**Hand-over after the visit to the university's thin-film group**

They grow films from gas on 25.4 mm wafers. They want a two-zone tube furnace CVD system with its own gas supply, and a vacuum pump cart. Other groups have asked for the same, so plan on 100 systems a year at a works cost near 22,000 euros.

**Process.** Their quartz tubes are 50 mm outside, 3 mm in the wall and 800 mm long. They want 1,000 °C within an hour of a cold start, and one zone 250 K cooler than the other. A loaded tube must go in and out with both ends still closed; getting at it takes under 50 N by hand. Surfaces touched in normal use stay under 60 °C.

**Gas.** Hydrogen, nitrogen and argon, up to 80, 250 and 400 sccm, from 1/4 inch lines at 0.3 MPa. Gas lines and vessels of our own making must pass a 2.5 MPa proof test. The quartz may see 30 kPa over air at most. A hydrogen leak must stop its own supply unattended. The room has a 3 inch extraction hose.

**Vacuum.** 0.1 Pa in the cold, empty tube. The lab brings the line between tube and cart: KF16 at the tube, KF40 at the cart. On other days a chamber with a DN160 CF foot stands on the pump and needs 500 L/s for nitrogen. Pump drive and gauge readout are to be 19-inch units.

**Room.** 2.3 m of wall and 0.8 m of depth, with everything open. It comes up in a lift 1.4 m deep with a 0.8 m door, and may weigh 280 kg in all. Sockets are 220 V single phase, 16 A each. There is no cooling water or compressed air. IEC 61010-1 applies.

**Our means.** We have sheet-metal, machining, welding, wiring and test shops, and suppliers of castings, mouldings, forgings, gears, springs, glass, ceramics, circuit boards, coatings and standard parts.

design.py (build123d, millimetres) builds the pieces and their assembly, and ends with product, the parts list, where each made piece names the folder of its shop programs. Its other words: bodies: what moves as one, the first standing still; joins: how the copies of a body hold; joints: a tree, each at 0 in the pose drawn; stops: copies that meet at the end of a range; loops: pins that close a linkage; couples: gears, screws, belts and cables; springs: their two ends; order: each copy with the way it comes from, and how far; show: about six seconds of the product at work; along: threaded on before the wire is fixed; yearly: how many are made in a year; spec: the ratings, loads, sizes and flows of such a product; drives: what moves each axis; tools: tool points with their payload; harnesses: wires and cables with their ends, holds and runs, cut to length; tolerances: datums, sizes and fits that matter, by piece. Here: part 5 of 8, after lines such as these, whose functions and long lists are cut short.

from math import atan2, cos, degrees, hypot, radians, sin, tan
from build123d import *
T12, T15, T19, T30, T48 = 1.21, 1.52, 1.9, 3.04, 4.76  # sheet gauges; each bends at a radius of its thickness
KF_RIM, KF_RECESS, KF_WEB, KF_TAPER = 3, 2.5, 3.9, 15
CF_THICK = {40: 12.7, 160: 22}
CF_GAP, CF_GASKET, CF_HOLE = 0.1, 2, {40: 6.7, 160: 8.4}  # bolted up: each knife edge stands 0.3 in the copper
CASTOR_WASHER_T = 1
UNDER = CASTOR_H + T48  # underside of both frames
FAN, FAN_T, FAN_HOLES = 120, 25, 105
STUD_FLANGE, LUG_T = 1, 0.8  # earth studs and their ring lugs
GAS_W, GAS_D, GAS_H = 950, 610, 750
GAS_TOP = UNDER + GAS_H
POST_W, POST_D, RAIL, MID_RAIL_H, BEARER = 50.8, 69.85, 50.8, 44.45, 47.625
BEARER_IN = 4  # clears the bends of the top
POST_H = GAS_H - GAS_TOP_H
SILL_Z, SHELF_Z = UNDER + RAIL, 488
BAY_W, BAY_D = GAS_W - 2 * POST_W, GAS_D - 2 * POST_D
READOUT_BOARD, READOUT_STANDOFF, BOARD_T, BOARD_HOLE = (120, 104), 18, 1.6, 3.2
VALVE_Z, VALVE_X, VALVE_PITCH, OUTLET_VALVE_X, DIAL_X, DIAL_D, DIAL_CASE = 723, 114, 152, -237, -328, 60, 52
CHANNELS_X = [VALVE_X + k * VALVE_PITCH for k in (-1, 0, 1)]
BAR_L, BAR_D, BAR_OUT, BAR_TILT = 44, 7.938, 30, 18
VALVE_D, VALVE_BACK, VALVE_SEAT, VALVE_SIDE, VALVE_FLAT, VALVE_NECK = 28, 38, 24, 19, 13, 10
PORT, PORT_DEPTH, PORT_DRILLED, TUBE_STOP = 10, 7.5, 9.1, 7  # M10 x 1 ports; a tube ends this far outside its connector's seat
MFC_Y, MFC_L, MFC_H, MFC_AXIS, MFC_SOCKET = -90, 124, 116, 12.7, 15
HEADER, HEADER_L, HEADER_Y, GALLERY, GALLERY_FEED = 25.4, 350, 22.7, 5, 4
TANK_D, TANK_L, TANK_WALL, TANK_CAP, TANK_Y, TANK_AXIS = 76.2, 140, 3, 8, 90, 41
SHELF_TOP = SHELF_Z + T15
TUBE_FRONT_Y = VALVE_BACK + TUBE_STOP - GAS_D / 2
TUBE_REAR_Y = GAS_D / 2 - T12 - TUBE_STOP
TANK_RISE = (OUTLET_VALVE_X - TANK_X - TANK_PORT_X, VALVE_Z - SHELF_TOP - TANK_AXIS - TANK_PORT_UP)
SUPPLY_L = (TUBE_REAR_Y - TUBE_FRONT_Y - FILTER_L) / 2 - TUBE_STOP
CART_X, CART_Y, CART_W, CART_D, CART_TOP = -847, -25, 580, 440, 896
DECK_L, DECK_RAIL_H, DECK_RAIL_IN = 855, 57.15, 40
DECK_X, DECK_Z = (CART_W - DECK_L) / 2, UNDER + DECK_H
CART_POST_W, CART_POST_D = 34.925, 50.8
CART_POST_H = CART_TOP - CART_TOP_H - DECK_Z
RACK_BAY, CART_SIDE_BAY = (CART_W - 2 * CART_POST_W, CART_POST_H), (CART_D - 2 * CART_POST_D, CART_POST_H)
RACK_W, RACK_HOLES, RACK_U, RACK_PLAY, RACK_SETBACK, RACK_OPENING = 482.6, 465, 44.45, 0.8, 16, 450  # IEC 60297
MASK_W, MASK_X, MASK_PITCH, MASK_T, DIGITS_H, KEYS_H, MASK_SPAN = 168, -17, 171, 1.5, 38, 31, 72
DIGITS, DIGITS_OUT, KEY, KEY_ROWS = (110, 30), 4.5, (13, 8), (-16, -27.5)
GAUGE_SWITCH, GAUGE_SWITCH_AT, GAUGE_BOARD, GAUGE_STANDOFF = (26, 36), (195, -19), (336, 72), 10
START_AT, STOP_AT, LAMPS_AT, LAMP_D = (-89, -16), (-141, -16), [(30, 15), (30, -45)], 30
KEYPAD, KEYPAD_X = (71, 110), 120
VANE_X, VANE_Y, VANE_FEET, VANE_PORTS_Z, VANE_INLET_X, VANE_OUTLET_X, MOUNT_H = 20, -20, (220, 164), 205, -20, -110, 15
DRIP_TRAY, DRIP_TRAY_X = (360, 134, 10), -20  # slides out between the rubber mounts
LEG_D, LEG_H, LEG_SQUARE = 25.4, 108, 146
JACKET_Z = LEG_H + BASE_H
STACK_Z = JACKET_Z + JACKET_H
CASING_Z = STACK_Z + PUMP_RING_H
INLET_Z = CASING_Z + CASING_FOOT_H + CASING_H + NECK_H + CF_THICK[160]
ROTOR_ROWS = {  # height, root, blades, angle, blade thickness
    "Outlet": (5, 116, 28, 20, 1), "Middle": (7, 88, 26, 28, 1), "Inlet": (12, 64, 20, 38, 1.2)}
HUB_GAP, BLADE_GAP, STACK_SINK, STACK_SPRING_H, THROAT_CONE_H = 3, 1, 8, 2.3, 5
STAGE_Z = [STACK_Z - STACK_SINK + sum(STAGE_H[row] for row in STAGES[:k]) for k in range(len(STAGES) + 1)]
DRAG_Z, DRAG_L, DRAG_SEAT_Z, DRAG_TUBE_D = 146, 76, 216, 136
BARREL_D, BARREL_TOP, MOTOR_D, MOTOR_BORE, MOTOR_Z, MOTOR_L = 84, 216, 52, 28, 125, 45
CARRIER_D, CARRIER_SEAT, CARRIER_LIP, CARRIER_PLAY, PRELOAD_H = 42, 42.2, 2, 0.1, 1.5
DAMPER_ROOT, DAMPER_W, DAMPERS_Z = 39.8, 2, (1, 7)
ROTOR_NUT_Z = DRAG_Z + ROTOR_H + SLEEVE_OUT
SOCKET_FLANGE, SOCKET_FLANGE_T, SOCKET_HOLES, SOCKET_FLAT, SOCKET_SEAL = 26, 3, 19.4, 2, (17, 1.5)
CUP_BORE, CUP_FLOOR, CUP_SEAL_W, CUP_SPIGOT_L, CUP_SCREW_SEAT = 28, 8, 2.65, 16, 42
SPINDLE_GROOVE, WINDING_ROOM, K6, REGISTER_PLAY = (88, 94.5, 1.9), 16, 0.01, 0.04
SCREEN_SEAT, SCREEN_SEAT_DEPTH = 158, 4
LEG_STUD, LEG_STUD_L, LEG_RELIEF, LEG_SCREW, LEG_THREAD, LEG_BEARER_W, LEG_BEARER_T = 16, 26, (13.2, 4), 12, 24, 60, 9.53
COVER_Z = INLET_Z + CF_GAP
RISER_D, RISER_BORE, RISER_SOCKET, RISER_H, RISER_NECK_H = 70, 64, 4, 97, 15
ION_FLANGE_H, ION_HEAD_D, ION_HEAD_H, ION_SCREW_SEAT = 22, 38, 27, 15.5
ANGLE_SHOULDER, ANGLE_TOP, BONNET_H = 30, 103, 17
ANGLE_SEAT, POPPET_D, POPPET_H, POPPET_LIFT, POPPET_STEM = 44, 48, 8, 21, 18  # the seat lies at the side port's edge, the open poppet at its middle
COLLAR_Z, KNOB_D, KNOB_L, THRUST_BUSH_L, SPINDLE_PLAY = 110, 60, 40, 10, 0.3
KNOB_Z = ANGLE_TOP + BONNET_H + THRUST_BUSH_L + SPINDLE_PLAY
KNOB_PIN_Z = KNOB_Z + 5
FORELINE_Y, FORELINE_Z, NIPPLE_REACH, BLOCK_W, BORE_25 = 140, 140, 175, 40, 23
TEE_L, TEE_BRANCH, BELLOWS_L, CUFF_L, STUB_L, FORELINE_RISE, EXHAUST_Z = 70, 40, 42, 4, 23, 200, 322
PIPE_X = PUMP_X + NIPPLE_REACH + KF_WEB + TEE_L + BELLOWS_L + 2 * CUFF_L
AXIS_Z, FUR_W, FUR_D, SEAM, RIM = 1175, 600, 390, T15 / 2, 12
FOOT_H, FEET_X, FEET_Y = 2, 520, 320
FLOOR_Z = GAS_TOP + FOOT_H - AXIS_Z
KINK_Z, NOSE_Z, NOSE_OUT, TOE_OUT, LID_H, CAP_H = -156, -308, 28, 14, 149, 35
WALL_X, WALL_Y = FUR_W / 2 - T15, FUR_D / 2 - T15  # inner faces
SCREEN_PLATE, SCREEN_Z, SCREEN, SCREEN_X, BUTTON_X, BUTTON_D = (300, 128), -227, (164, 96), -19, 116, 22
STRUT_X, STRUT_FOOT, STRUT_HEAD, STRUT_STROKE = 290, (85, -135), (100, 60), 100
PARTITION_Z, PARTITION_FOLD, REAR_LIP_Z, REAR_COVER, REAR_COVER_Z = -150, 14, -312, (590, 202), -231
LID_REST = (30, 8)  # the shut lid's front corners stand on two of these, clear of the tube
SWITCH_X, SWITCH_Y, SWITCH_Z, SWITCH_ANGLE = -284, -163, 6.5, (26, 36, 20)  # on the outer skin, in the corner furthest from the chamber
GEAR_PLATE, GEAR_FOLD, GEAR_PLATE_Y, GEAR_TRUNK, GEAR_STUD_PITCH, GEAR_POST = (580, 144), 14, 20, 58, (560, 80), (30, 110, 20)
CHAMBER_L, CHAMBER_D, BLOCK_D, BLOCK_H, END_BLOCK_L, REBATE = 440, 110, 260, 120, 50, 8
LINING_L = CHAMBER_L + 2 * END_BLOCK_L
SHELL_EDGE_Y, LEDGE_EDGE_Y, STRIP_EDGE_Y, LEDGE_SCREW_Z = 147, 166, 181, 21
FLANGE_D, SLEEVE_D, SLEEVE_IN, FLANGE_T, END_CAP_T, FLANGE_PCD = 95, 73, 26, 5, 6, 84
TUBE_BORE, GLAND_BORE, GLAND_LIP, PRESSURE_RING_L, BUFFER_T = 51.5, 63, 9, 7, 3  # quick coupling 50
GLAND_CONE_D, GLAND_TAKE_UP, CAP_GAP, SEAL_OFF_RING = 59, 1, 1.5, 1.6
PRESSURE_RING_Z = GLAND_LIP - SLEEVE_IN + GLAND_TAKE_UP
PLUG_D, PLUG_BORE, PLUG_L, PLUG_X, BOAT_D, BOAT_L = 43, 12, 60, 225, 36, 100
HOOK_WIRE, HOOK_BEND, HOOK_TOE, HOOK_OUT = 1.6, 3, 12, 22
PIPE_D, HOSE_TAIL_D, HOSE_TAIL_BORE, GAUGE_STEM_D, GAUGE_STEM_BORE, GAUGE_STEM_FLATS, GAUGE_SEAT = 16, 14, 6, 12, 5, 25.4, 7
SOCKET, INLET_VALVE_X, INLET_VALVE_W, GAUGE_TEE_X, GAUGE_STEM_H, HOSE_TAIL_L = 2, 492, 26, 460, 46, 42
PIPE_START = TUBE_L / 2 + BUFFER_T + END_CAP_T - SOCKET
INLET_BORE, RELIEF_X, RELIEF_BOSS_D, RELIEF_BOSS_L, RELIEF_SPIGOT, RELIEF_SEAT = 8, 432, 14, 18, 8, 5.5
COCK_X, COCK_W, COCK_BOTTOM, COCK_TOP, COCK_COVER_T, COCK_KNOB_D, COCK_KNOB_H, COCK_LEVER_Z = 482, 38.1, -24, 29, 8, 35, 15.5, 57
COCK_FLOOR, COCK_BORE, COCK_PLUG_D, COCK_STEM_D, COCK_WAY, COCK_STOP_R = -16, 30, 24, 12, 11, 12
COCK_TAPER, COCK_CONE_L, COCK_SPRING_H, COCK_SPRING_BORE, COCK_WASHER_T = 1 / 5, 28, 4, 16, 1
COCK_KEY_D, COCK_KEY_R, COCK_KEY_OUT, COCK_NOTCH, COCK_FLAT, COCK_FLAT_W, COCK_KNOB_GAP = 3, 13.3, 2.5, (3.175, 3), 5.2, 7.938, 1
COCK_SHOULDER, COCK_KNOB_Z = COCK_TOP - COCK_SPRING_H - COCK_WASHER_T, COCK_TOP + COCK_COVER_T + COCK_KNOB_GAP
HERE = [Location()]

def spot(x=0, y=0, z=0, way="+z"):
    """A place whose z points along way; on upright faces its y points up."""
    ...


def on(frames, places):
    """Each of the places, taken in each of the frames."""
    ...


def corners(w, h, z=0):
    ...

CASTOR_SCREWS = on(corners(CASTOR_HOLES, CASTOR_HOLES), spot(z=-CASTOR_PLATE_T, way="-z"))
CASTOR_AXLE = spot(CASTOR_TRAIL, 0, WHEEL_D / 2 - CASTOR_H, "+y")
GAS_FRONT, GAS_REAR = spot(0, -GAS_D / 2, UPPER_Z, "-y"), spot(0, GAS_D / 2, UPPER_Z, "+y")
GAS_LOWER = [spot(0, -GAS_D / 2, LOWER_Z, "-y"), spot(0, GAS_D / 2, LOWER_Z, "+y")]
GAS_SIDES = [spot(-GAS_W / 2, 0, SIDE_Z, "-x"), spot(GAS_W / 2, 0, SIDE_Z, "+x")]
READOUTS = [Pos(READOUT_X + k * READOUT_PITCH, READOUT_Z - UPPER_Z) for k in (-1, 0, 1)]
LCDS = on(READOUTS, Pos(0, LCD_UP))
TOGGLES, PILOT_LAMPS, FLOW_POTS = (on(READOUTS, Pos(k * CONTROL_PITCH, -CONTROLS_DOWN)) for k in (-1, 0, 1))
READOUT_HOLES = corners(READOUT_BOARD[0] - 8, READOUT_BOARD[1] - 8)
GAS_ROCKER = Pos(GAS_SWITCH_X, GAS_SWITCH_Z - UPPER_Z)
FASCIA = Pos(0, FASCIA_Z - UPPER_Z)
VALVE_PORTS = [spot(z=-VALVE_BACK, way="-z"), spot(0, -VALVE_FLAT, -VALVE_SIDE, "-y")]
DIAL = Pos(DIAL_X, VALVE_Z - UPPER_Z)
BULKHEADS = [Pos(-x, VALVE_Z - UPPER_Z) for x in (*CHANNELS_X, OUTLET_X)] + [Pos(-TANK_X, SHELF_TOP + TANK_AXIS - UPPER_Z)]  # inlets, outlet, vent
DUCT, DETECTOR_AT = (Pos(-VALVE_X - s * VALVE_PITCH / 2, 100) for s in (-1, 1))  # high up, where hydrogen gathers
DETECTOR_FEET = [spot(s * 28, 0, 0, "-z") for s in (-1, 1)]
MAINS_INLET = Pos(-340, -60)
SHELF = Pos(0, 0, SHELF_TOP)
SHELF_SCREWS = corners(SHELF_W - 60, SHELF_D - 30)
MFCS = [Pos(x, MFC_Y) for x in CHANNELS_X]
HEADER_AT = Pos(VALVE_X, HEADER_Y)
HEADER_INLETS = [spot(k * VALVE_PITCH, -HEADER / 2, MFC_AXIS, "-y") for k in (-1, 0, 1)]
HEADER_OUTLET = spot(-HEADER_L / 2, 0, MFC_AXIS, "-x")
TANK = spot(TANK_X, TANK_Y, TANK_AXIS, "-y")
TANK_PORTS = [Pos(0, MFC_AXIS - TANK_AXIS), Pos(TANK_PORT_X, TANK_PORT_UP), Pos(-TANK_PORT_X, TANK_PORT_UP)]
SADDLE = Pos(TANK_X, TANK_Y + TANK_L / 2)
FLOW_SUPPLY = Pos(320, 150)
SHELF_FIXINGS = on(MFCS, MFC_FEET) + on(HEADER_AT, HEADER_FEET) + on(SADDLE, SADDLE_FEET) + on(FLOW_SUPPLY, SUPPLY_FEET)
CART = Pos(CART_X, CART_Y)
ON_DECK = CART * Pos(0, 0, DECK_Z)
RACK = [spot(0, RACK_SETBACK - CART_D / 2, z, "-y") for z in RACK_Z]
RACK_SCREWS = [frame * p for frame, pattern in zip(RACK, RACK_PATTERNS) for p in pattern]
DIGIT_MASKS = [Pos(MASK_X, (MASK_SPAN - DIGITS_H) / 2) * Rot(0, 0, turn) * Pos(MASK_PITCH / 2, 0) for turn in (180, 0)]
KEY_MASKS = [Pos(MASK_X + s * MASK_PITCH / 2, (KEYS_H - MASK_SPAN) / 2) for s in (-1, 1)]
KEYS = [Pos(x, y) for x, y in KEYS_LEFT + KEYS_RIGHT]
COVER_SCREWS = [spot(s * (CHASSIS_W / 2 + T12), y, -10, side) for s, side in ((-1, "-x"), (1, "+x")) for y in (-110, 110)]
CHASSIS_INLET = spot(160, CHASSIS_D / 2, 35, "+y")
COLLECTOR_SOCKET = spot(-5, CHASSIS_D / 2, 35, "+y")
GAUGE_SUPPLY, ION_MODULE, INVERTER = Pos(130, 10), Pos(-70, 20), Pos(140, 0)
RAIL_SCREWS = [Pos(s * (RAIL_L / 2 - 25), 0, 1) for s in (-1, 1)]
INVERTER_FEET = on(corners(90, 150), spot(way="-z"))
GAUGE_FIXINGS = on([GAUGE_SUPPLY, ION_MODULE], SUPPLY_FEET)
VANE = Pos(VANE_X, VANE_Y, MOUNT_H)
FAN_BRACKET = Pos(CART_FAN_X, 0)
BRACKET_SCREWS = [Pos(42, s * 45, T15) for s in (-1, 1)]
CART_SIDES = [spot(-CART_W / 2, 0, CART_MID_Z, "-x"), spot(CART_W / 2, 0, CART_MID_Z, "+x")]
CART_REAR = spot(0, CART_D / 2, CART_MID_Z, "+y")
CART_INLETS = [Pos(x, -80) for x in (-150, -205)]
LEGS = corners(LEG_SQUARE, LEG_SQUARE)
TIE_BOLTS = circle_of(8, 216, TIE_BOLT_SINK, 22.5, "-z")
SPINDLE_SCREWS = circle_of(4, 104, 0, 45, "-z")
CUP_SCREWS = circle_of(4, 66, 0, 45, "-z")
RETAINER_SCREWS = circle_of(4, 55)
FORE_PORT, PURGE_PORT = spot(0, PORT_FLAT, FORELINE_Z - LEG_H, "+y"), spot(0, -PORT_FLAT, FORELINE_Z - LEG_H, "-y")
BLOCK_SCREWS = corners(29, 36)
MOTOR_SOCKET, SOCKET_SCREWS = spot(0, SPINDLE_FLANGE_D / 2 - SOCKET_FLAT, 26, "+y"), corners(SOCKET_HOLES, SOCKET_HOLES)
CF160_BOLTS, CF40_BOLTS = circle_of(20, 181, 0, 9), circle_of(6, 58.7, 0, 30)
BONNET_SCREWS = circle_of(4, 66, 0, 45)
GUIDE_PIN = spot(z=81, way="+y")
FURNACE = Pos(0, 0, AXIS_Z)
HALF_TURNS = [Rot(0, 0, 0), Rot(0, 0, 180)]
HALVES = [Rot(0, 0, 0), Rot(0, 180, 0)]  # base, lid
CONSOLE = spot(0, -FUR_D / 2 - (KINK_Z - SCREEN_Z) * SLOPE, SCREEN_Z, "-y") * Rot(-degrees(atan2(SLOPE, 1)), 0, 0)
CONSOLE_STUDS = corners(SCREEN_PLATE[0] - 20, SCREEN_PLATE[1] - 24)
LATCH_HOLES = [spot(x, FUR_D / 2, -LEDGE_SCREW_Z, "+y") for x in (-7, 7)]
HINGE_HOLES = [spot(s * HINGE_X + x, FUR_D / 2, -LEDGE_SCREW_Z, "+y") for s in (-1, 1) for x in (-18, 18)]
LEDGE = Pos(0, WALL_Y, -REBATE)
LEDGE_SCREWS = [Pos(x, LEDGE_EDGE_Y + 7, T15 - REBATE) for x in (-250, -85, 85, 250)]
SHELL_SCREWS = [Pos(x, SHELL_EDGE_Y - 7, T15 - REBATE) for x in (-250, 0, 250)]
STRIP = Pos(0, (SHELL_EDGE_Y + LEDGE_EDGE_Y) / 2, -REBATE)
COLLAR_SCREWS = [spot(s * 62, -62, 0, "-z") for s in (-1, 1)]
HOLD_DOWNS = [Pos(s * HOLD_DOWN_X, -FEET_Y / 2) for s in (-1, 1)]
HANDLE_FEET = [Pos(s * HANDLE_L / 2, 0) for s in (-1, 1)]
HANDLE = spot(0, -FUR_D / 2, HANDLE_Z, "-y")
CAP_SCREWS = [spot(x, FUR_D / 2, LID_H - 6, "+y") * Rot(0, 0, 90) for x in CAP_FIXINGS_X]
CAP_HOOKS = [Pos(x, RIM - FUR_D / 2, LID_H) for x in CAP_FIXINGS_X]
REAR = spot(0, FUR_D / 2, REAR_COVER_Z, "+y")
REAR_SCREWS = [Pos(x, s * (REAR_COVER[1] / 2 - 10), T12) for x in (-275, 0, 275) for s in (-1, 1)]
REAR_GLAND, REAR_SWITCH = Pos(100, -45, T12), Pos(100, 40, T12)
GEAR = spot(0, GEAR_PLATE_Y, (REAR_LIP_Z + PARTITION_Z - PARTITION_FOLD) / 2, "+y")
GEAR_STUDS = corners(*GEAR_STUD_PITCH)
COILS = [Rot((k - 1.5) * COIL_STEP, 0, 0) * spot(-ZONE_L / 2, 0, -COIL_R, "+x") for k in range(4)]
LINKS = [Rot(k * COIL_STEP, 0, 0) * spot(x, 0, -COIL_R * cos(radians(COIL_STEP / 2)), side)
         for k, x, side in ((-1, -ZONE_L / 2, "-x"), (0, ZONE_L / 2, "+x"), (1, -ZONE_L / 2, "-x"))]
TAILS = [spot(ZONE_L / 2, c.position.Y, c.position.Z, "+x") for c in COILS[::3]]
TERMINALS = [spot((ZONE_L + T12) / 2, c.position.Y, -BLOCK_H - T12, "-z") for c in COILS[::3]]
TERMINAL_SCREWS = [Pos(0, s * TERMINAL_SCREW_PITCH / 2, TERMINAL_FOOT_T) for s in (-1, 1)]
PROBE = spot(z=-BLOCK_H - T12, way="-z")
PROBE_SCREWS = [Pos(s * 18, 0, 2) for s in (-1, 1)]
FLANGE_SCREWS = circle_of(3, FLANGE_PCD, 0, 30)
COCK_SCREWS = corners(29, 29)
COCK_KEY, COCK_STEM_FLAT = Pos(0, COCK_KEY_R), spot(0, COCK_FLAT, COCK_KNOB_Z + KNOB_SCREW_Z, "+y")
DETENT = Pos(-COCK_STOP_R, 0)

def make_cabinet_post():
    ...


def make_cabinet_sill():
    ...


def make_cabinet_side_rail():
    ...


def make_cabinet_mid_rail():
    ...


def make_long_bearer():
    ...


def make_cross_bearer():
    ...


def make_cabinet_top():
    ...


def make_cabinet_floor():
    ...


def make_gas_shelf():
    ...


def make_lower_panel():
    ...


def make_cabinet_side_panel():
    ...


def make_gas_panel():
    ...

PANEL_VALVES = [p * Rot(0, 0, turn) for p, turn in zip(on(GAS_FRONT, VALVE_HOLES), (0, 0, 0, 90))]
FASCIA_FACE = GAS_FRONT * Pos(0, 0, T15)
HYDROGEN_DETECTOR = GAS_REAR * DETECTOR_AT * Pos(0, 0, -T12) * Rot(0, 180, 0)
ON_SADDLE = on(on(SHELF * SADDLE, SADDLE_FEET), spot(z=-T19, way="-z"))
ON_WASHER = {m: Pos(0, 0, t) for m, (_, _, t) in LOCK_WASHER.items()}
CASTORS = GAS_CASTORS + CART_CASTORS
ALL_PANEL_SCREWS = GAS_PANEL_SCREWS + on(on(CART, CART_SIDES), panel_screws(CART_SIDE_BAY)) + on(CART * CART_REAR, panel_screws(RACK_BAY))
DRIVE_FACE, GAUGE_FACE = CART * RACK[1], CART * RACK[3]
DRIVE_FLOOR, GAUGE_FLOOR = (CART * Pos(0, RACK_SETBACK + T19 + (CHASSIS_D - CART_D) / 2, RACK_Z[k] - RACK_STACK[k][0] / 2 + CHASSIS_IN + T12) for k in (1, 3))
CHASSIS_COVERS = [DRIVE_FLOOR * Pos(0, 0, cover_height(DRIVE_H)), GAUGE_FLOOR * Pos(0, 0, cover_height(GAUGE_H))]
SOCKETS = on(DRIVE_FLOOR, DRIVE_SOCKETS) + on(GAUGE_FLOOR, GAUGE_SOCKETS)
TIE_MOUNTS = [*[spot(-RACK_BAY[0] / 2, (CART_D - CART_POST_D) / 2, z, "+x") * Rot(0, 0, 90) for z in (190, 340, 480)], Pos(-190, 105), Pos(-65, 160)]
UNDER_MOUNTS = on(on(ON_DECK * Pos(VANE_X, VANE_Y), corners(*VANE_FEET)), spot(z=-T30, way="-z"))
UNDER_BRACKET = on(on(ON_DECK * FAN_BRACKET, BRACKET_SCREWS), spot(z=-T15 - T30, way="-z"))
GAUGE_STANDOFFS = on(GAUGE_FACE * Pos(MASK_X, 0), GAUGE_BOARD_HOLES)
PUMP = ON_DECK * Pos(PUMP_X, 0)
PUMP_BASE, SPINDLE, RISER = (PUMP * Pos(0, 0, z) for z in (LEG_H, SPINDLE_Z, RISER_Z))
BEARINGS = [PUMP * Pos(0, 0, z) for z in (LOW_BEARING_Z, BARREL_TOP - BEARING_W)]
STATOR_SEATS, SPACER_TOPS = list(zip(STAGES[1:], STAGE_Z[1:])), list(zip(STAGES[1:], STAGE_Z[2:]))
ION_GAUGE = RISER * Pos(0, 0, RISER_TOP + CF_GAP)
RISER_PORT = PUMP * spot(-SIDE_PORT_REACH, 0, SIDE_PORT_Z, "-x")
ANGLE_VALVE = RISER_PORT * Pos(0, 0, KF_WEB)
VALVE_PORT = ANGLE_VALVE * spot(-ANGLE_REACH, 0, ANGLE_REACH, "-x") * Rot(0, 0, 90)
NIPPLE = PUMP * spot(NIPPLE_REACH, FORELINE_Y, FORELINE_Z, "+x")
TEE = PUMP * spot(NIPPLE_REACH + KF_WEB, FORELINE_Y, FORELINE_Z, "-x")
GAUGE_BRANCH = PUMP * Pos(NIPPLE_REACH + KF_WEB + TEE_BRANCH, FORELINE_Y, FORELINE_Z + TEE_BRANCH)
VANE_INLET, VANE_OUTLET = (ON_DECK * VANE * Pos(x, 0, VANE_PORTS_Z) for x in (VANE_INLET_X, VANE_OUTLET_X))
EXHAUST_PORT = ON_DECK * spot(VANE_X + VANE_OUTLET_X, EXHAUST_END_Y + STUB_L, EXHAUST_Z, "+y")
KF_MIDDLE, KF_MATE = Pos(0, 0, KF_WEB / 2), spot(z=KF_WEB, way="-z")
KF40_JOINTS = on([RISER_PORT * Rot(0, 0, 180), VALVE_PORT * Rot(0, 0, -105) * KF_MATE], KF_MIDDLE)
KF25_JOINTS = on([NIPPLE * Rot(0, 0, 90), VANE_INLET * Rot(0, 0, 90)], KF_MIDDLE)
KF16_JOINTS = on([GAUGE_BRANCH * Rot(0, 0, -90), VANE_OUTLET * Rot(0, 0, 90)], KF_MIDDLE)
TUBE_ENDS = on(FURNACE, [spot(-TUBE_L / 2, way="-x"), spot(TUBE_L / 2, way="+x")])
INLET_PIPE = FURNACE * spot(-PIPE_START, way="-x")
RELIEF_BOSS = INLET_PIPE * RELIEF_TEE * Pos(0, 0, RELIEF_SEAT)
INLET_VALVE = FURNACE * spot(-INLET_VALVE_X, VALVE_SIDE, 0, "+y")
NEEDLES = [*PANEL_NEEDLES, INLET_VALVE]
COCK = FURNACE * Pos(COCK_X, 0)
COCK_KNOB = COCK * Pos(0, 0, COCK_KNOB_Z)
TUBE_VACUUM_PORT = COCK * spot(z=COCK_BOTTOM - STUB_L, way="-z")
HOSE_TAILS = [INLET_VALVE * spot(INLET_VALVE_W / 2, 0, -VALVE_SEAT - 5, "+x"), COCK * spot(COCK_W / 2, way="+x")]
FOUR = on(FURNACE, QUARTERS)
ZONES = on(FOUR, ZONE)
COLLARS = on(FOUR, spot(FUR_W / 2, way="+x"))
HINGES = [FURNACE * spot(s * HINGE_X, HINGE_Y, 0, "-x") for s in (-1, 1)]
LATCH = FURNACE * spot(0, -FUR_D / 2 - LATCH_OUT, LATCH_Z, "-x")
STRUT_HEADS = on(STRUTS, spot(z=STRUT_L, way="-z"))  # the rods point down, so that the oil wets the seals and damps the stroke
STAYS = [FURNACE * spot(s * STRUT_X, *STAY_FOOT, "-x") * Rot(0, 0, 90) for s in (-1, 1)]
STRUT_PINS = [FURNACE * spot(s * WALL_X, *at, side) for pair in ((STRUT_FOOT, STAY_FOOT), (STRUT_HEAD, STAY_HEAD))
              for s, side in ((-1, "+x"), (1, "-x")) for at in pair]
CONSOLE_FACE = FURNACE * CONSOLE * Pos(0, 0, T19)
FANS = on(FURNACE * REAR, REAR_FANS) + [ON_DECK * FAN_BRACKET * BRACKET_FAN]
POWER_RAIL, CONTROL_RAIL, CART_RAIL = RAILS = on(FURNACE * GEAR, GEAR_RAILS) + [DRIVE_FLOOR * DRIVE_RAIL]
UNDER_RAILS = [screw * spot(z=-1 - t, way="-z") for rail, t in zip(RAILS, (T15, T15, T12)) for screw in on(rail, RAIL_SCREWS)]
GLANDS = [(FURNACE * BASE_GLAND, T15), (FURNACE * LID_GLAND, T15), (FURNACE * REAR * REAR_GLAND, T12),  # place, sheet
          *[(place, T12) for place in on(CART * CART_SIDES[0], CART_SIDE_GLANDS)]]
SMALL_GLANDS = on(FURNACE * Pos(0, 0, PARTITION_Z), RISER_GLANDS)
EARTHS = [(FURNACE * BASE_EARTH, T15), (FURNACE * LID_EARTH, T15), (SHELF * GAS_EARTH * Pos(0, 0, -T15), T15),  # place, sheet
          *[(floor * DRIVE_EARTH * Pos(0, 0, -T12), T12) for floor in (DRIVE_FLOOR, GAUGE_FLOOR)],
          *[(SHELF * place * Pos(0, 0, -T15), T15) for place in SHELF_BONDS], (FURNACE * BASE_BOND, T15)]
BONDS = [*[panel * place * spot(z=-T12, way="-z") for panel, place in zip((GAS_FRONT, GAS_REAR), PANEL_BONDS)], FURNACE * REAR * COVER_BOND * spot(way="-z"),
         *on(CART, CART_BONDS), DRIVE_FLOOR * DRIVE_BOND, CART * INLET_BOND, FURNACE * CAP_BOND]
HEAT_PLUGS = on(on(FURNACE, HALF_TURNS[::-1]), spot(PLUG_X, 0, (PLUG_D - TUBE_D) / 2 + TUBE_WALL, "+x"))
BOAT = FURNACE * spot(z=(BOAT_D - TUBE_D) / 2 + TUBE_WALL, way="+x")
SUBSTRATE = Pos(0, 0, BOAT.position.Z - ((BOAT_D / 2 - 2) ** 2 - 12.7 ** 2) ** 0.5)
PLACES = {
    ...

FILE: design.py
    "Cabinet sill": on(HALF_TURNS, spot(-BAY_W / 2, (RAIL - GAS_D) / 2, UNDER + RAIL / 2, "+x")),
    "Cabinet mid rail": on(HALF_TURNS, spot(-BAY_W / 2, (RAIL - GAS_D) / 2, SHELF_Z - MID_RAIL_H / 2, "+x")),
    "Cabinet side rail": on(HALF_TURNS, spot((RAIL - GAS_W) / 2, -BAY_D / 2, UNDER + RAIL / 2, "+y")),
    "Long bearer": on(HALF_TURNS, spot(BEARER_IN - GAS_W / 2, BEARER_IN + (BEARER - GAS_D) / 2, UNDER + POST_H + BEARER / 2, "+x")),
    "Cross bearer": on(HALF_TURNS, spot(-FEET_X / 2, BEARER_IN + BEARER - GAS_D / 2, UNDER + POST_H + BEARER / 2, "+y")),
    "Cabinet top": [Pos(0, 0, GAS_TOP)],
    "Cabinet floor": [Pos(0, 0, SILL_Z + T15)],
    "Gas shelf": [SHELF],
    "Lower panel": GAS_LOWER,
    "Cabinet side panel": GAS_SIDES,
    "Gas panel": [GAS_FRONT],
    "Port panel": [GAS_REAR],
    "Extraction spigot": [GAS_REAR * DUCT],
    "Hydrogen detector": [HYDROGEN_DETECTOR],
    "Detector screw": on(on(HYDROGEN_DETECTOR, DETECTOR_FEET), Pos(0, 0, T12)),
    "Readout fascia": [GAS_FRONT * FASCIA],
    "Shelf screw": on(SHELF, SHELF_SCREWS),
    "Gas part screw": on(on(SHELF, SHELF_FIXINGS), Pos(0, 0, T15)),
    "Panel valve body": PANEL_VALVES,
    "Panel valve nut": PANEL_VALVES,
    "Valve needle": NEEDLES,
    "Needle seal": on(NEEDLES, Pos(0, 0, -12)),
    "Valve cap": on(NEEDLES, Pos(0, 0, VALVE_NECK)),
    "Valve bar": on(NEEDLES, spot(z=BAR_OUT, way="+x")),
    "Tube connector": on(PANEL_VALVES, VALVE_PORTS) + [GAS_FRONT * DIAL * VALVE_PORTS[0], SHELF * HEADER_AT * HEADER_OUTLET] + on(SHELF * TANK, TANK_PORTS),
    "Bulkhead union": on(on(GAS_REAR, BULKHEADS), Pos(0, 0, -T12)),
    "Bulkhead nut": on(GAS_REAR, BULKHEADS),
    "Ferrule nut": on(on(GAS_REAR, BULKHEADS), Pos(0, 0, 22 - T12)),
    "Supply tube": [spot(x, y, VALVE_Z, "+y") for y, lines in ((TUBE_FRONT_Y, CHANNELS_X), (TUBE_REAR_Y - SUPPLY_L, CHANNELS_X[1:])) for x in lines],
    "Hydrogen tube": [spot(CHANNELS_X[0], TUBE_REAR_Y - SUPPLY_L, VALVE_Z, "+y")],
    "Shut-off valve": [spot(CHANNELS_X[0], TUBE_REAR_Y, VALVE_Z, "-y")],
    "Gas filter": [spot(x, (TUBE_FRONT_Y + TUBE_REAR_Y) / 2, VALVE_Z, "+y") for x in CHANNELS_X],
    "Feed tube": [Pos(x, VALVE_SIDE - GAS_D / 2, VALVE_Z - VALVE_FLAT - TUBE_STOP) for x in CHANNELS_X],
    "Header tube": [Pos(VALVE_X - HEADER_L / 2 - TUBE_STOP, HEADER_Y, SHELF_TOP + MFC_AXIS)],
    "Tank tube": [SHELF * TANK * port * Pos(0, 0, TUBE_STOP) * Rot(0, 0, degrees(atan2(TANK_RISE[1], s * TANK_RISE[0]))) for port, s in zip(TANK_PORTS[1:], (1, -1))],
    "Outlet tube": [Pos(OUTLET_VALVE_X + VALVE_FLAT + TUBE_STOP, VALVE_SIDE - GAS_D / 2, VALVE_Z)],
    "Flow controller": on(SHELF, MFCS),
    "Check valve": on(SHELF * HEADER_AT, HEADER_INLETS),
    "Gas header": [SHELF * HEADER_AT],
    "Tank shell": [SHELF * TANK],
    "Tank cap": [SHELF * TANK],
    "Tank bottom": [SHELF * TANK * spot(z=-TANK_L, way="-z")],
    "Relief valve": [SHELF * TANK * spot(z=-TANK_L, way="-z"), RELIEF_BOSS * Pos(0, 0, RELIEF_BOSS_L)],
    "Tank saddle": [SHELF * SADDLE],
    "Saddle washer": ON_SADDLE,
    "Saddle nut": on(ON_SADDLE, ON_WASHER[4]),
    "Power supply": [SHELF * FLOW_SUPPLY, GAUGE_FLOOR * GAUGE_SUPPLY],
    "Mains inlet": [GAS_REAR * MAINS_INLET, GAUGE_FLOOR * CHASSIS_INLET],
    "Dial gauge": [GAS_FRONT * DIAL],
    "Dial pointer": [GAS_FRONT * DIAL],
    "Dial glass": [GAS_FRONT * DIAL],
    "Readout board": on(on(GAS_FRONT, READOUTS), Pos(0, 0, -READOUT_STANDOFF - BOARD_T)),
    "Readout standoff": on(on(GAS_FRONT, on(READOUTS, READOUT_HOLES)), spot(way="-z")),
    "Readout screw": on(on(GAS_FRONT, on(READOUTS, READOUT_HOLES)), spot(z=-READOUT_STANDOFF - BOARD_T, way="-z")),
    "Flow display": on(GAS_FRONT, LCDS),
    "Flow potentiometer": on(GAS_FRONT, FLOW_POTS),
    "Potentiometer spindle": on(GAS_FRONT, FLOW_POTS),
    "Flow knob": on(GAS_FRONT, FLOW_POTS),
    "Flow knob grip": on(GAS_FRONT, FLOW_POTS),
    "Potentiometer nut": on(FASCIA_FACE, FLOW_POTS),
    "Toggle switch": on(GAS_FRONT, TOGGLES),
    "Toggle nut": on(FASCIA_FACE, TOGGLES),
    "Pilot lamp": on(GAS_FRONT, PILOT_LAMPS),
    "Gas power switch": [FASCIA_FACE * GAS_ROCKER],
    # Castors, tabs and screws of both frames
    "Castor pad": CASTORS,
    "Castor plate": CASTORS,
    "Castor fork": CASTORS,
    "Castor wheel": on(CASTORS, CASTOR_AXLE),
    "Castor screw": on(on(CASTORS, CASTOR_SCREWS), Pos(0, 0, CASTOR_WASHER_T)),
    "Castor washer": on(CASTORS, CASTOR_SCREWS),
    "Panel tab": on(ALL_PANEL_SCREWS, Pos(0, 0, -T12)),
    "Panel screw": ALL_PANEL_SCREWS,
    # Pump cart
    "Cart deck": [ON_DECK * Pos(DECK_X, 0)],
    "Deck rail": on(CART * Pos(DECK_X, 0), on(HALF_TURNS, spot(7 - DECK_L / 2, DECK_RAIL_IN - CART_D / 2, UNDER + DECK_RAIL_H / 2, "+x"))),
    "Leg bearer": [PUMP * Pos(s * LEG_SQUARE / 2, 0, -T30) for s in (-1, 1)],
    "Cart post": on(ON_DECK, corners(CART_W - CART_POST_W, CART_D - CART_POST_D)),
    "Cart bearer": on(CART, on(HALF_TURNS, spot(BEARER_IN - CART_W / 2, BEARER_IN + (CART_POST_W - CART_D) / 2, DECK_Z + CART_POST_H + CART_POST_W / 2, "+x"))),
    "Cart top": [CART * Pos(0, 0, CART_TOP)],
    "Left rack rail": [ON_DECK * Pos(-RACK_BAY[0] / 2, RACK_SETBACK + T19 - CART_D / 2)],
    "Right rack rail": [ON_DECK * Pos(RACK_BAY[0] / 2, RACK_SETBACK + T19 - CART_D / 2)],
    "Chassis runner": [CART * turn * Pos(-RACK_BAY[0] / 2, 0, floor.position.Z - T12) for turn in HALF_TURNS for floor in (DRIVE_FLOOR, GAUGE_FLOOR)],
    "Cart left panel": [CART * CART_SIDES[0]],
    "Cart right panel": [CART * CART_SIDES[1]],
    "Cart rear panel": [CART * CART_REAR],
    "Blank panel": [CART * RACK[0]],
    "Filler panel": on(CART, RACK[2::2]),
    "Drive panel": [DRIVE_FACE],
    "Gauge panel": [GAUGE_FACE],
    "Rack screw": on(CART, RACK_SCREWS),
    "Drive chassis": [DRIVE_FLOOR],
    "Gauge chassis": [GAUGE_FLOOR],
    "Chassis cover": CHASSIS_COVERS,
    "Chassis screw": on(CHASSIS_COVERS, COVER_SCREWS),
    "Module screw": on(on(DRIVE_FLOOR * INVERTER, INVERTER_FEET) + on(GAUGE_FLOOR, GAUGE_FIXINGS), Pos(0, 0, T12)),
    "Display mask": on(GAUGE_FACE, DIGIT_MASKS),
    "Left key mask": [GAUGE_FACE * KEY_MASKS[0]],
    "Right key mask": [GAUGE_FACE * KEY_MASKS[1]],
    "Gauge board": [GAUGE_FACE * Pos(MASK_X, 0, -GAUGE_STANDOFF - BOARD_T)],
    "Gauge standoff": on(GAUGE_STANDOFFS, spot(way="-z")),
    "Gauge board screw": on(GAUGE_STANDOFFS, spot(z=-GAUGE_STANDOFF - BOARD_T, way="-z")),
    "Vacuum display": on(on(GAUGE_FACE, DIGIT_MASKS), Pos(DIGITS_OUT, 0)),
    "Gauge key": on(GAUGE_FACE, KEYS),
    "Gauge power switch": [GAUGE_FACE * Pos(*GAUGE_SWITCH_AT)],
    "Ion module": [GAUGE_FLOOR * ION_MODULE],
    "Start button": [DRIVE_FACE * Pos(*START_AT)],
    "Stop button": [DRIVE_FACE * Pos(*STOP_AT)],
    "Run lamp": [DRIVE_FACE * Pos(*LAMPS_AT[0])],
    "Fault lamp": [DRIVE_FACE * Pos(*LAMPS_AT[1])],
    "Lamp nut": [DRIVE_FACE * spot(*at, -T19, "-z") for at in LAMPS_AT],
    "Inverter keypad": [DRIVE_FACE * Pos(KEYPAD_X, 0)],
    "Keypad mat": [DRIVE_FACE * Pos(KEYPAD_X, 0)],
    "Keypad display": [DRIVE_FACE * Pos(KEYPAD_X, 0)],
    "Inverter": [DRIVE_FLOOR * INVERTER],
    "Cart inlet": [DRIVE_FLOOR * CHASSIS_INLET, *on(CART * CART_REAR, CART_INLETS)],
    "Panel socket": SOCKETS,
    "Panel socket nut": on(SOCKETS, spot(z=-T12, way="-z")),
    "Collector socket": [GAUGE_FLOOR * COLLECTOR_SOCKET],
    "Collector socket nut": [GAUGE_FLOOR * COLLECTOR_SOCKET * spot(z=-T12, way="-z")],
    "Tie mount": on(ON_DECK, TIE_MOUNTS) + on(HYDROGEN_DETECTOR, [Pos(45, -140) * Rot(0, 0, 90), Pos(-120, -62)]),
    "Fan bracket": [ON_DECK * FAN_BRACKET],
    "Bracket screw": on(ON_DECK * FAN_BRACKET, BRACKET_SCREWS),
    "Bracket washer": UNDER_BRACKET,
    "Bracket nut": on(UNDER_BRACKET, ON_WASHER[4]),
    "Vane pump": [ON_DECK * VANE],
    "Rubber mount": on(ON_DECK * Pos(VANE_X, VANE_Y), corners(*VANE_FEET)),
    "Mount washer": UNDER_MOUNTS,
    "Mount nut": on(UNDER_MOUNTS, ON_WASHER[6]),
    "Vane pump screw": on(ON_DECK * VANE * ON_WASHER[6], corners(*VANE_FEET, 5)),
    "Vane pump washer": on(ON_DECK * VANE, corners(*VANE_FEET, 5)),
    "Drip tray": [ON_DECK * spot(DRIP_TRAY_X, VANE_Y, 0, "-z")],
    # Turbopump
    "Pump leg": on(PUMP, LEGS),
    "Leg screw": on(on(PUMP, LEGS), spot(z=-T30 - LEG_BEARER_T, way="-z") * ON_WASHER[LEG_SCREW]),
    "Leg washer": on(on(PUMP, LEGS), spot(z=-T30 - LEG_BEARER_T, way="-z")),
    "Pump base": [PUMP_BASE],
    "Purge plug": [PUMP_BASE * PURGE_PORT * spot(way="-z")],
    "Purge seal": [PUMP_BASE * PURGE_PORT * Pos(0, 0, 0.76)],
    "Pump jacket": [PUMP * Pos(0, 0, JACKET_Z)],
    "Pump ring": [PUMP * Pos(0, 0, STACK_Z)],
    "Pump casing": [PUMP * Pos(0, 0, CASING_Z)],
    "Housing seal": [PUMP * Pos(0, 0, z - 1.14) for z in (JACKET_Z, STACK_Z, CASING_Z)],
    "Tie bolt": on(PUMP_BASE, TIE_BOLTS),
    "Spindle housing": [SPINDLE],
    "Spindle seal": [PUMP_BASE * Pos(0, 0, SPINDLE_GROOVE[2] / 2)],
    "Spindle screw": on(PUMP_BASE * Pos(0, 0, -10), SPINDLE_SCREWS),
    "Bearing cup": [SPINDLE],
    "Cup seal": [SPINDLE * Pos(0, 0, 5.3)],
    "Cup screw": on(SPINDLE * Pos(0, 0, -CUP_SCREW_SEAT), CUP_SCREWS),
    "Bearing retainer": [PUMP * Pos(0, 0, BARREL_TOP)],
    "Retainer screw": on(PUMP * Pos(0, 0, BARREL_TOP + T30) * ON_WASHER[3], RETAINER_SCREWS),
    "Retainer washer": on(PUMP * Pos(0, 0, BARREL_TOP + T30), RETAINER_SCREWS),
    "Bearing carrier": BEARINGS,
    "Damping ring": on(BEARINGS, [Pos(0, 0, z) for z in DAMPERS_Z]),
    "Bearing outer ring": BEARINGS,
    "Bearing inner ring": BEARINGS,
    "Bearing wave spring": [BEARINGS[0] * Pos(0, 0, -CARRIER_LIP)],
    "Rotor shaft": BEARINGS[:1],
    "Rotor sleeve": [PUMP * Pos(0, 0, BARREL_TOP)],
    "Rotor nut": [PUMP * Pos(0, 0, ROTOR_NUT_Z)],
    "Turbo rotor": [PUMP * Pos(0, 0, DRAG_Z)],
    "Drag stator": [PUMP * Pos(0, 0, DRAG_Z)],
    **{f"{row} {part}": [PUMP * turn * spot(z=z, way="-z") for stage, z in levels if stage == row for turn in turns]
       for part, levels, turns in (("stator half", STATOR_SEATS, HALF_TURNS), ("stator spacer", SPACER_TOPS, HERE)) for row in ROTOR_ROWS},
    "Stack ring": [PUMP * Pos(0, 0, STAGE_Z[-1] + STACK_SPRING_H / 2)],
    "Motor stator": [PUMP * Pos(0, 0, MOTOR_Z)],
    "Motor rotor": [PUMP * Pos(0, 0, MOTOR_Z)],
    "Motor socket": [SPINDLE * MOTOR_SOCKET],
    "Socket seal": [SPINDLE * MOTOR_SOCKET * Pos(0, 0, 0.38 * SOCKET_SEAL[1])],
    "Socket screw": on(SPINDLE * MOTOR_SOCKET * Pos(0, 0, SOCKET_FLANGE_T), SOCKET_SCREWS),
    "Socket potting": [SPINDLE * MOTOR_SOCKET],
    "Inlet screen": [PUMP * Pos(0, 0, INLET_Z - SCREEN_SEAT_DEPTH)],
    # Manifold, angle valve and lines
    "Cover flange": [PUMP * Pos(0, 0, COVER_Z)],
    "CF160 gasket": [PUMP * Pos(0, 0, INLET_Z + CF_GAP / 2)],
    "CF160 bolt": on(PUMP * Pos(0, 0, COVER_Z + CF_THICK[160]), CF160_BOLTS),
    "CF160 nut": on(PUMP * spot(z=INLET_Z - CF_THICK[160], way="-z"), CF160_BOLTS),
    "Riser": [RISER],
    "Riser port": [RISER_PORT * Rot(0, 0, 90)],
    "CF40 gasket": [ION_GAUGE * Pos(0, 0, -CF_GAP / 2)],
    "Ion gauge": [ION_GAUGE],
    "CF40 screw": on(ION_GAUGE * Pos(0, 0, ION_SCREW_SEAT), CF40_BOLTS),
    "CF40 nut": on(RISER * spot(z=RISER_H + RISER_NECK_H, way="-z"), CF40_BOLTS),
    "Angle valve body": [ANGLE_VALVE],
    "Valve port": [VALVE_PORT],
    "Valve bonnet": [ANGLE_VALVE * Pos(0, 0, ANGLE_TOP)],
    "Bonnet seal": [ANGLE_VALVE * Pos(0, 0, ANGLE_TOP + 0.75)],
    "Bonnet screw": on(ANGLE_VALVE * Pos(0, 0, ANGLE_TOP + BONNET_H - 5), BONNET_SCREWS),
    "Guide pin": [ANGLE_VALVE * GUIDE_PIN * Pos(0, 0, POPPET_STEM / 2 - 1.8)],
    "Valve poppet": [ANGLE_VALVE * Pos(0, 0, ANGLE_SEAT)],
    "Poppet seal": [ANGLE_VALVE * Pos(0, 0, ANGLE_SEAT + 1.15)],
    "Valve bellows": [ANGLE_VALVE * Pos(0, 0, ANGLE_SEAT + POPPET_H)],
    "Valve spindle": [ANGLE_VALVE * Pos(0, 0, COLLAR_Z)],
    "Thrust bush": [ANGLE_VALVE * Pos(0, 0, ANGLE_TOP + BONNET_H)],
    "Handwheel": [ANGLE_VALVE * Pos(0, 0, KNOB_Z)],
    "Handwheel pin": [ANGLE_VALVE * spot(0, -7, KNOB_PIN_Z, "+y")],
    "KF40 blank": [VALVE_PORT * KF_MATE],
    "KF40 ring": KF40_JOINTS,
    "KF40 seal": KF40_JOINTS,
    "KF40 clamp": KF40_JOINTS,
    "KF40 jaw": KF40_JOINTS,
    "KF25 ring": KF25_JOINTS,
    "KF25 seal": KF25_JOINTS,
    "KF25 clamp": KF25_JOINTS,
    "KF25 jaw": KF25_JOINTS,
    "KF16 ring": KF16_JOINTS,
    "KF16 seal": KF16_JOINTS,
    "KF16 clamp": KF16_JOINTS,
    "KF16 jaw": KF16_JOINTS,
    "Foreline block": [PUMP_BASE * FORE_PORT],
    "Block seal": [PUMP_BASE * FORE_PORT * Pos(0, 0, 0.95)],
    "Block screw": on(PUMP_BASE * FORE_PORT * Pos(0, 0, BLOCK_W), BLOCK_SCREWS),
    "Foreline nipple": [NIPPLE],
    "Foreline tee": [TEE],
    "Gauge branch": [GAUGE_BRANCH],
    "Pirani gauge": [GAUGE_BRANCH * Pos(0, 0, KF_WEB)],
    "Foreline bellows": [TEE * spot(z=-TEE_L - CUFF_L, way="-z")],
    "Bellows cuff": [TEE * spot(z=-TEE_L - z, way="-z") for z in (0, CUFF_L + BELLOWS_L)],
    "Foreline pipe": [ON_DECK * Pos(PIPE_X, FORELINE_Y, FORELINE_Z)],
    "KF25 stub": [VANE_INLET * KF_MATE],
    "Exhaust pipe": [VANE_OUTLET * Pos(0, 0, KF_WEB + STUB_L)],
    "KF16 stub": [VANE_OUTLET * KF_MATE, EXHAUST_PORT, TUBE_VACUUM_PORT],
    # Furnace: base and lid
    "Furnace body": [FURNACE],
    "Furnace back": [FURNACE],
    "Furnace side": [FURNACE * spot(x, way="+x") for x in (-FUR_W / 2, WALL_X)],
    "Partition": [FURNACE * Pos(0, 0, PARTITION_Z)],
    "Lid front": [FURNACE],
    "Lid back": [FURNACE],
    "Lid side": [FURNACE * spot(x, way="+x") for x in (-FUR_W / 2, WALL_X)],
    "Lid brace": [FURNACE * Pos(0, 0, LID_H)],
    "Lid cap": [FURNACE * Pos(0, 0, LID_H + CAP_H)],
    "Cap tab": on(on(FURNACE, CAP_SCREWS), Pos(0, 0, -T15)),
    "Cap hook": on(on(FURNACE, CAP_HOOKS), spot(way="-y")),
    "Cap screw": on(FURNACE, CAP_SCREWS),
    "Ledge": on(FOUR, LEDGE),
    "Lid rest": [FURNACE * Pos(s * (FUR_W - LID_REST[0]) / 2, RIM - (FUR_D + LID_REST[1]) / 2) for s in (-1, 1)],
    "Switch bracket": [FURNACE * Pos(SWITCH_X, SWITCH_Y, -SWITCH_Z)],
    "Switch striker": [FURNACE * spot(SWITCH_X, SWITCH_Y, SWITCH_Z, "-z")],
    "Collar half": COLLARS,
    "Collar screw": on(on(COLLARS, COLLAR_SCREWS), Pos(0, 0, T15)),
    "Rubber foot": on(FURNACE, corners(FEET_X, FEET_Y, FLOOR_Z)),
    "Hold-down pad": on(Pos(0, 0, GAS_TOP), HOLD_DOWNS),
    "Hold-down nut": on(FURNACE * Pos(0, 0, FLOOR_Z + T15), HOLD_DOWNS),
    "Hold-down screw": on(HOLD_DOWNS, spot(z=GAS_TOP - T19, way="-z") * ON_WASHER[6]),
    "Hold-down washer": on(HOLD_DOWNS, spot(z=GAS_TOP - T19, way="-z")),
    "Lid handle": [FURNACE * HANDLE],
    "Handle plate": [FURNACE * HANDLE * spot(z=-T15, way="-z")],

    "Handle screw": on(on(FURNACE * HANDLE, HANDLE_FEET), spot(z=-T15 - T30, way="-z")),
    "Latch base": [LATCH],
    "Latch hasp": [LATCH],
    "Latch keeper": [FURNACE * spot(0, -FUR_D / 2, -LEDGE_SCREW_Z, "-y")],
    "Latch screw": on(on(FOUR[1::2], LATCH_HOLES), Pos(0, 0, 2)),
    "Base hinge leaf": HINGES,
    "Lid hinge leaf": HINGES,
    "Hinge screw": on(on(FOUR[::2], HINGE_HOLES), Pos(0, 0, 3)),
    "Strut pin": STRUT_PINS[::2],
    "Stay pin": STRUT_PINS[1::2],
    "Strut clip": on(STRUT_PINS, Pos(0, 0, WALL_X - STRUT_X + 2.65) * Rot(0, 0, 180)),
    "Strut barrel": STRUT_HEADS,
    "Strut rod": STRUT_HEADS,
    "Lid stay": STAYS,
    "Screen plate": [FURNACE * CONSOLE],
    "Screen stud": on(on(FURNACE * CONSOLE, CONSOLE_STUDS), spot(way="-z")),
    "Screen nut": on(on(FURNACE * CONSOLE, CONSOLE_STUDS), spot(z=-T15, way="-z")),
    "Touch screen": [CONSOLE_FACE * Pos(SCREEN_X, 0)],
    "Screen glass": [CONSOLE_FACE * Pos(SCREEN_X, 0)],
    "Power button": [CONSOLE_FACE * Pos(BUTTON_X, 0)],
    "Power button cap": [CONSOLE_FACE * Pos(BUTTON_X, 0)],
    "Power button nut": [FURNACE * CONSOLE * spot(BUTTON_X, way="-z")],
    "Rear cover": [FURNACE * REAR],
    "Rear cover screw": on(FURNACE * REAR, REAR_SCREWS),
    "Mains switch": [FURNACE * REAR * REAR_SWITCH],
    # Switchgear, fans, glands and earth studs of all units
    "Switchgear plate": [FURNACE * GEAR],
    "Plate post": on(on(FURNACE * GEAR, HALF_TURNS), Pos(-GEAR_STUD_PITCH[0] / 2, 0, -T15)),
    "Plate stud": on(on(FURNACE * GEAR, GEAR_STUDS), Pos(0, 0, -2 * T15)),
    "Plate nut": on(FURNACE * GEAR, GEAR_STUDS),
    "DIN rail": RAILS,
    "Rail screw": on(RAILS, RAIL_SCREWS),
    "Rail washer": UNDER_RAILS,
    "Rail nut": on(UNDER_RAILS, ON_WASHER[4]),
    "Furnace breaker": [POWER_RAIL * Pos(-104, 0)],
    "Cart breaker": [CART_RAIL * Pos(70, 0)],
    "Contactor": [CART_RAIL * Pos(10, 0)],
    "Heater contactor": [POWER_RAIL * Pos(-60, 0)],
    "Zone fuse holder": [POWER_RAIL * Pos(-16, 0)],
    "Solid state relay": [POWER_RAIL * Pos(x, 0) for x in (36, 98)],
    "Control supply": [CONTROL_RAIL * Pos(-80, 0)],
    "Zone controller": [CONTROL_RAIL * Pos(-24, 0)],
    "Temperature limiter": [CONTROL_RAIL * Pos(24, 0)],
    "Terminal block": [CONTROL_RAIL * Pos(78, 0), CART_RAIL * Pos(-60, 0)],
    "Fan frame": FANS,
    "Fan impeller": FANS,
    "Fan screw": on(FANS[:2], on(corners(FAN_HOLES, FAN_HOLES), spot(z=-T12, way="-z"))) + on(FANS[2], on(corners(FAN_HOLES, FAN_HOLES), spot(z=-T15, way="-z"))),
    "Fan nut": on(FANS, corners(FAN_HOLES, FAN_HOLES, FAN_T)),
    "Cable gland": [p for p, _ in GLANDS],
    "Cable gland nut": [p * spot(z=-t, way="-z") for p, t in GLANDS],
    "Small gland": SMALL_GLANDS,
    "Small gland nut": on(SMALL_GLANDS, spot(z=-T12, way="-z")),
    "Earth stud": [p for p, _ in EARTHS],
    "Earth nut": [p * Pos(0, 0, t + 2 * LUG_T) for p, t in EARTHS] + on(BONDS, Pos(0, 0, STUD_FLANGE + 2 * LUG_T)),
    "Bonding stud": BONDS,
    # Furnace: chamber
    "Inner shell": on(FURNACE, HALVES),
    "Shell end": on(FOUR, spot(LINING_L / 2, way="+x")),
    "Vent strip": on(FOUR, STRIP),
    "Shell screw": on(FOUR, SHELL_SCREWS),
    "Ledge screw": on(on(FOUR, LEDGE_SCREWS), ON_WASHER[4]),
    "Ledge washer": on(FOUR, LEDGE_SCREWS),
    "Lower heater block": ZONES[:2],
    "Upper heater block": ZONES[2:],
    "Zone divider": on(FURNACE, HALVES),
    "End block": on(FOUR[:2], Pos(CHAMBER_L / 2, 0)),
    "Lid end block": on(FOUR[2:], Pos(CHAMBER_L / 2, 0)),
    "Heating coil": on(ZONES, COILS),
    "Coil link": on(ZONES, LINKS),
    "Coil tail": on(ZONES, TAILS),
    "Tail packing": on(ZONES, TERMINALS),
    "Heater terminal": on(ZONES, TERMINALS),
    "Terminal screw": on(on(ZONES, TERMINALS), TERMINAL_SCREWS),
    "Thermocouple": on(ZONES[:2], PROBE),
    "Thermocouple screw": on(on(ZONES[:2], PROBE), PROBE_SCREWS),
    "Lid switch": [FURNACE * Pos(SWITCH_X, SWITCH_Y, -SWITCH_Z) * Rot(0, 0, 90)],
    # Tube and its ends
    "Quartz tube": [FURNACE * spot(way="+x")],
    "Heat plug": HEAT_PLUGS,
    "Plug hook": on(HEAT_PLUGS, Pos(0, (HOOK_WIRE - PLUG_BORE) / 2 - HOOK_TOE, -HOOK_BEND)),
    "Sample boat": [BOAT],
    "Substrate": [SUBSTRATE],
    "Flange sleeve": TUBE_ENDS,
    "Tube seal": on(TUBE_ENDS, [Pos(0, 0, PRESSURE_RING_Z + z) for z in (-SEAL_OFF_RING, PRESSURE_RING_L + SEAL_OFF_RING)]),
    "Pressure ring": on(TUBE_ENDS, Pos(0, 0, PRESSURE_RING_Z)),
    "Tube buffer": TUBE_ENDS,
    "Flange cap": on(TUBE_ENDS, Pos(0, 0, BUFFER_T)),
    "Flange screw": on(on(TUBE_ENDS, Pos(0, 0, BUFFER_T + END_CAP_T)), FLANGE_SCREWS),
    "Inlet pipe": [INLET_PIPE],
    "Relief boss": [RELIEF_BOSS],
    "Gauge stem": [FURNACE * Pos(-GAUGE_TEE_X, 0, GAUGE_SEAT)],
    "Tube gauge": [FURNACE * Pos(-GAUGE_TEE_X, 0, GAUGE_STEM_H)],
    "Inlet valve body": [INLET_VALVE],
    "Gas flange": HOSE_TAILS[:1],
    "Hose tail": HOSE_TAILS[1:],
    "Outlet pipe": [FURNACE * spot(PIPE_START, way="+x")],
    "Outlet valve body": [COCK],
    "Outlet valve liner": [COCK],
    "Tube port seal": [COCK * HALF_TURNS[1]],
    "Exhaust port seal": [COCK],
    "Liner pin": [COCK * COCK_KEY * Pos(0, 0, COCK_TOP - COCK_KEY_OUT)],
    "Plug washer": [COCK * Pos(0, 0, COCK_SHOULDER)],
    "Plug spring": [COCK * Pos(0, 0, COCK_SHOULDER + COCK_WASHER_T)],
    "Outlet valve plug": [COCK],
    "Plug seal": [COCK * Pos(0, 0, COCK_TOP + COCK_COVER_T / 2)],
    "Outlet valve cover": [COCK * Pos(0, 0, COCK_TOP)],
    "Valve cover seal": [COCK * Pos(0, 0, COCK_TOP + 0.57)],
    "Valve cover screw": on(COCK * Pos(0, 0, COCK_TOP + COCK_COVER_T - 3.5), COCK_SCREWS),
    "Stop pin": [COCK * Pos(COCK_STOP_R, 0, COCK_TOP + COCK_COVER_T - 4.5)],
    "Ball detent": [COCK * DETENT * Pos(0, 0, COCK_TOP + COCK_COVER_T)],
    "Outlet valve knob": [COCK_KNOB],
    "Knob set screw": [COCK * COCK_STEM_FLAT * Pos(0, 0, 12)],
    "Outlet valve lever": [COCK * spot(-10, 0, COCK_LEVER_Z, "+x")],
}


def copies(piece, name):
    return [place * piece for place in PLACES[name]]


if __name__ == "__main__":
    assembly = Compound(children=[
        *copies(make_cabinet_post(), "Cabinet post"),  # Cabinet post
        *copies(make_cabinet_sill(), "Cabinet sill"),  # Cabinet sill
        *copies(make_cabinet_mid_rail(), "Cabinet mid rail"),  # Cabinet mid rail
        *copies(make_cabinet_side_rail(), "Cabinet side rail"),  # Cabinet side rail
        *copies(make_long_bearer(), "Long bearer"),  # Long bearer
        *copies(make_cross_bearer(), "Cross bearer"),  # Cross bearer
        *copies(make_cabinet_top(), "Cabinet top"),  # Cabinet top
        *copies(make_cabinet_floor(), "Cabinet floor"),  # Cabinet floor
        *copies(make_gas_shelf(), "Gas shelf"),  # Gas shelf
        *copies(make_lower_panel(), "Lower panel"),  # Lower panel
        *copies(make_cabinet_side_panel(), "Cabinet side panel"),  # Cabinet side panel
        *copies(make_gas_panel(), "Gas panel"),  # Gas panel
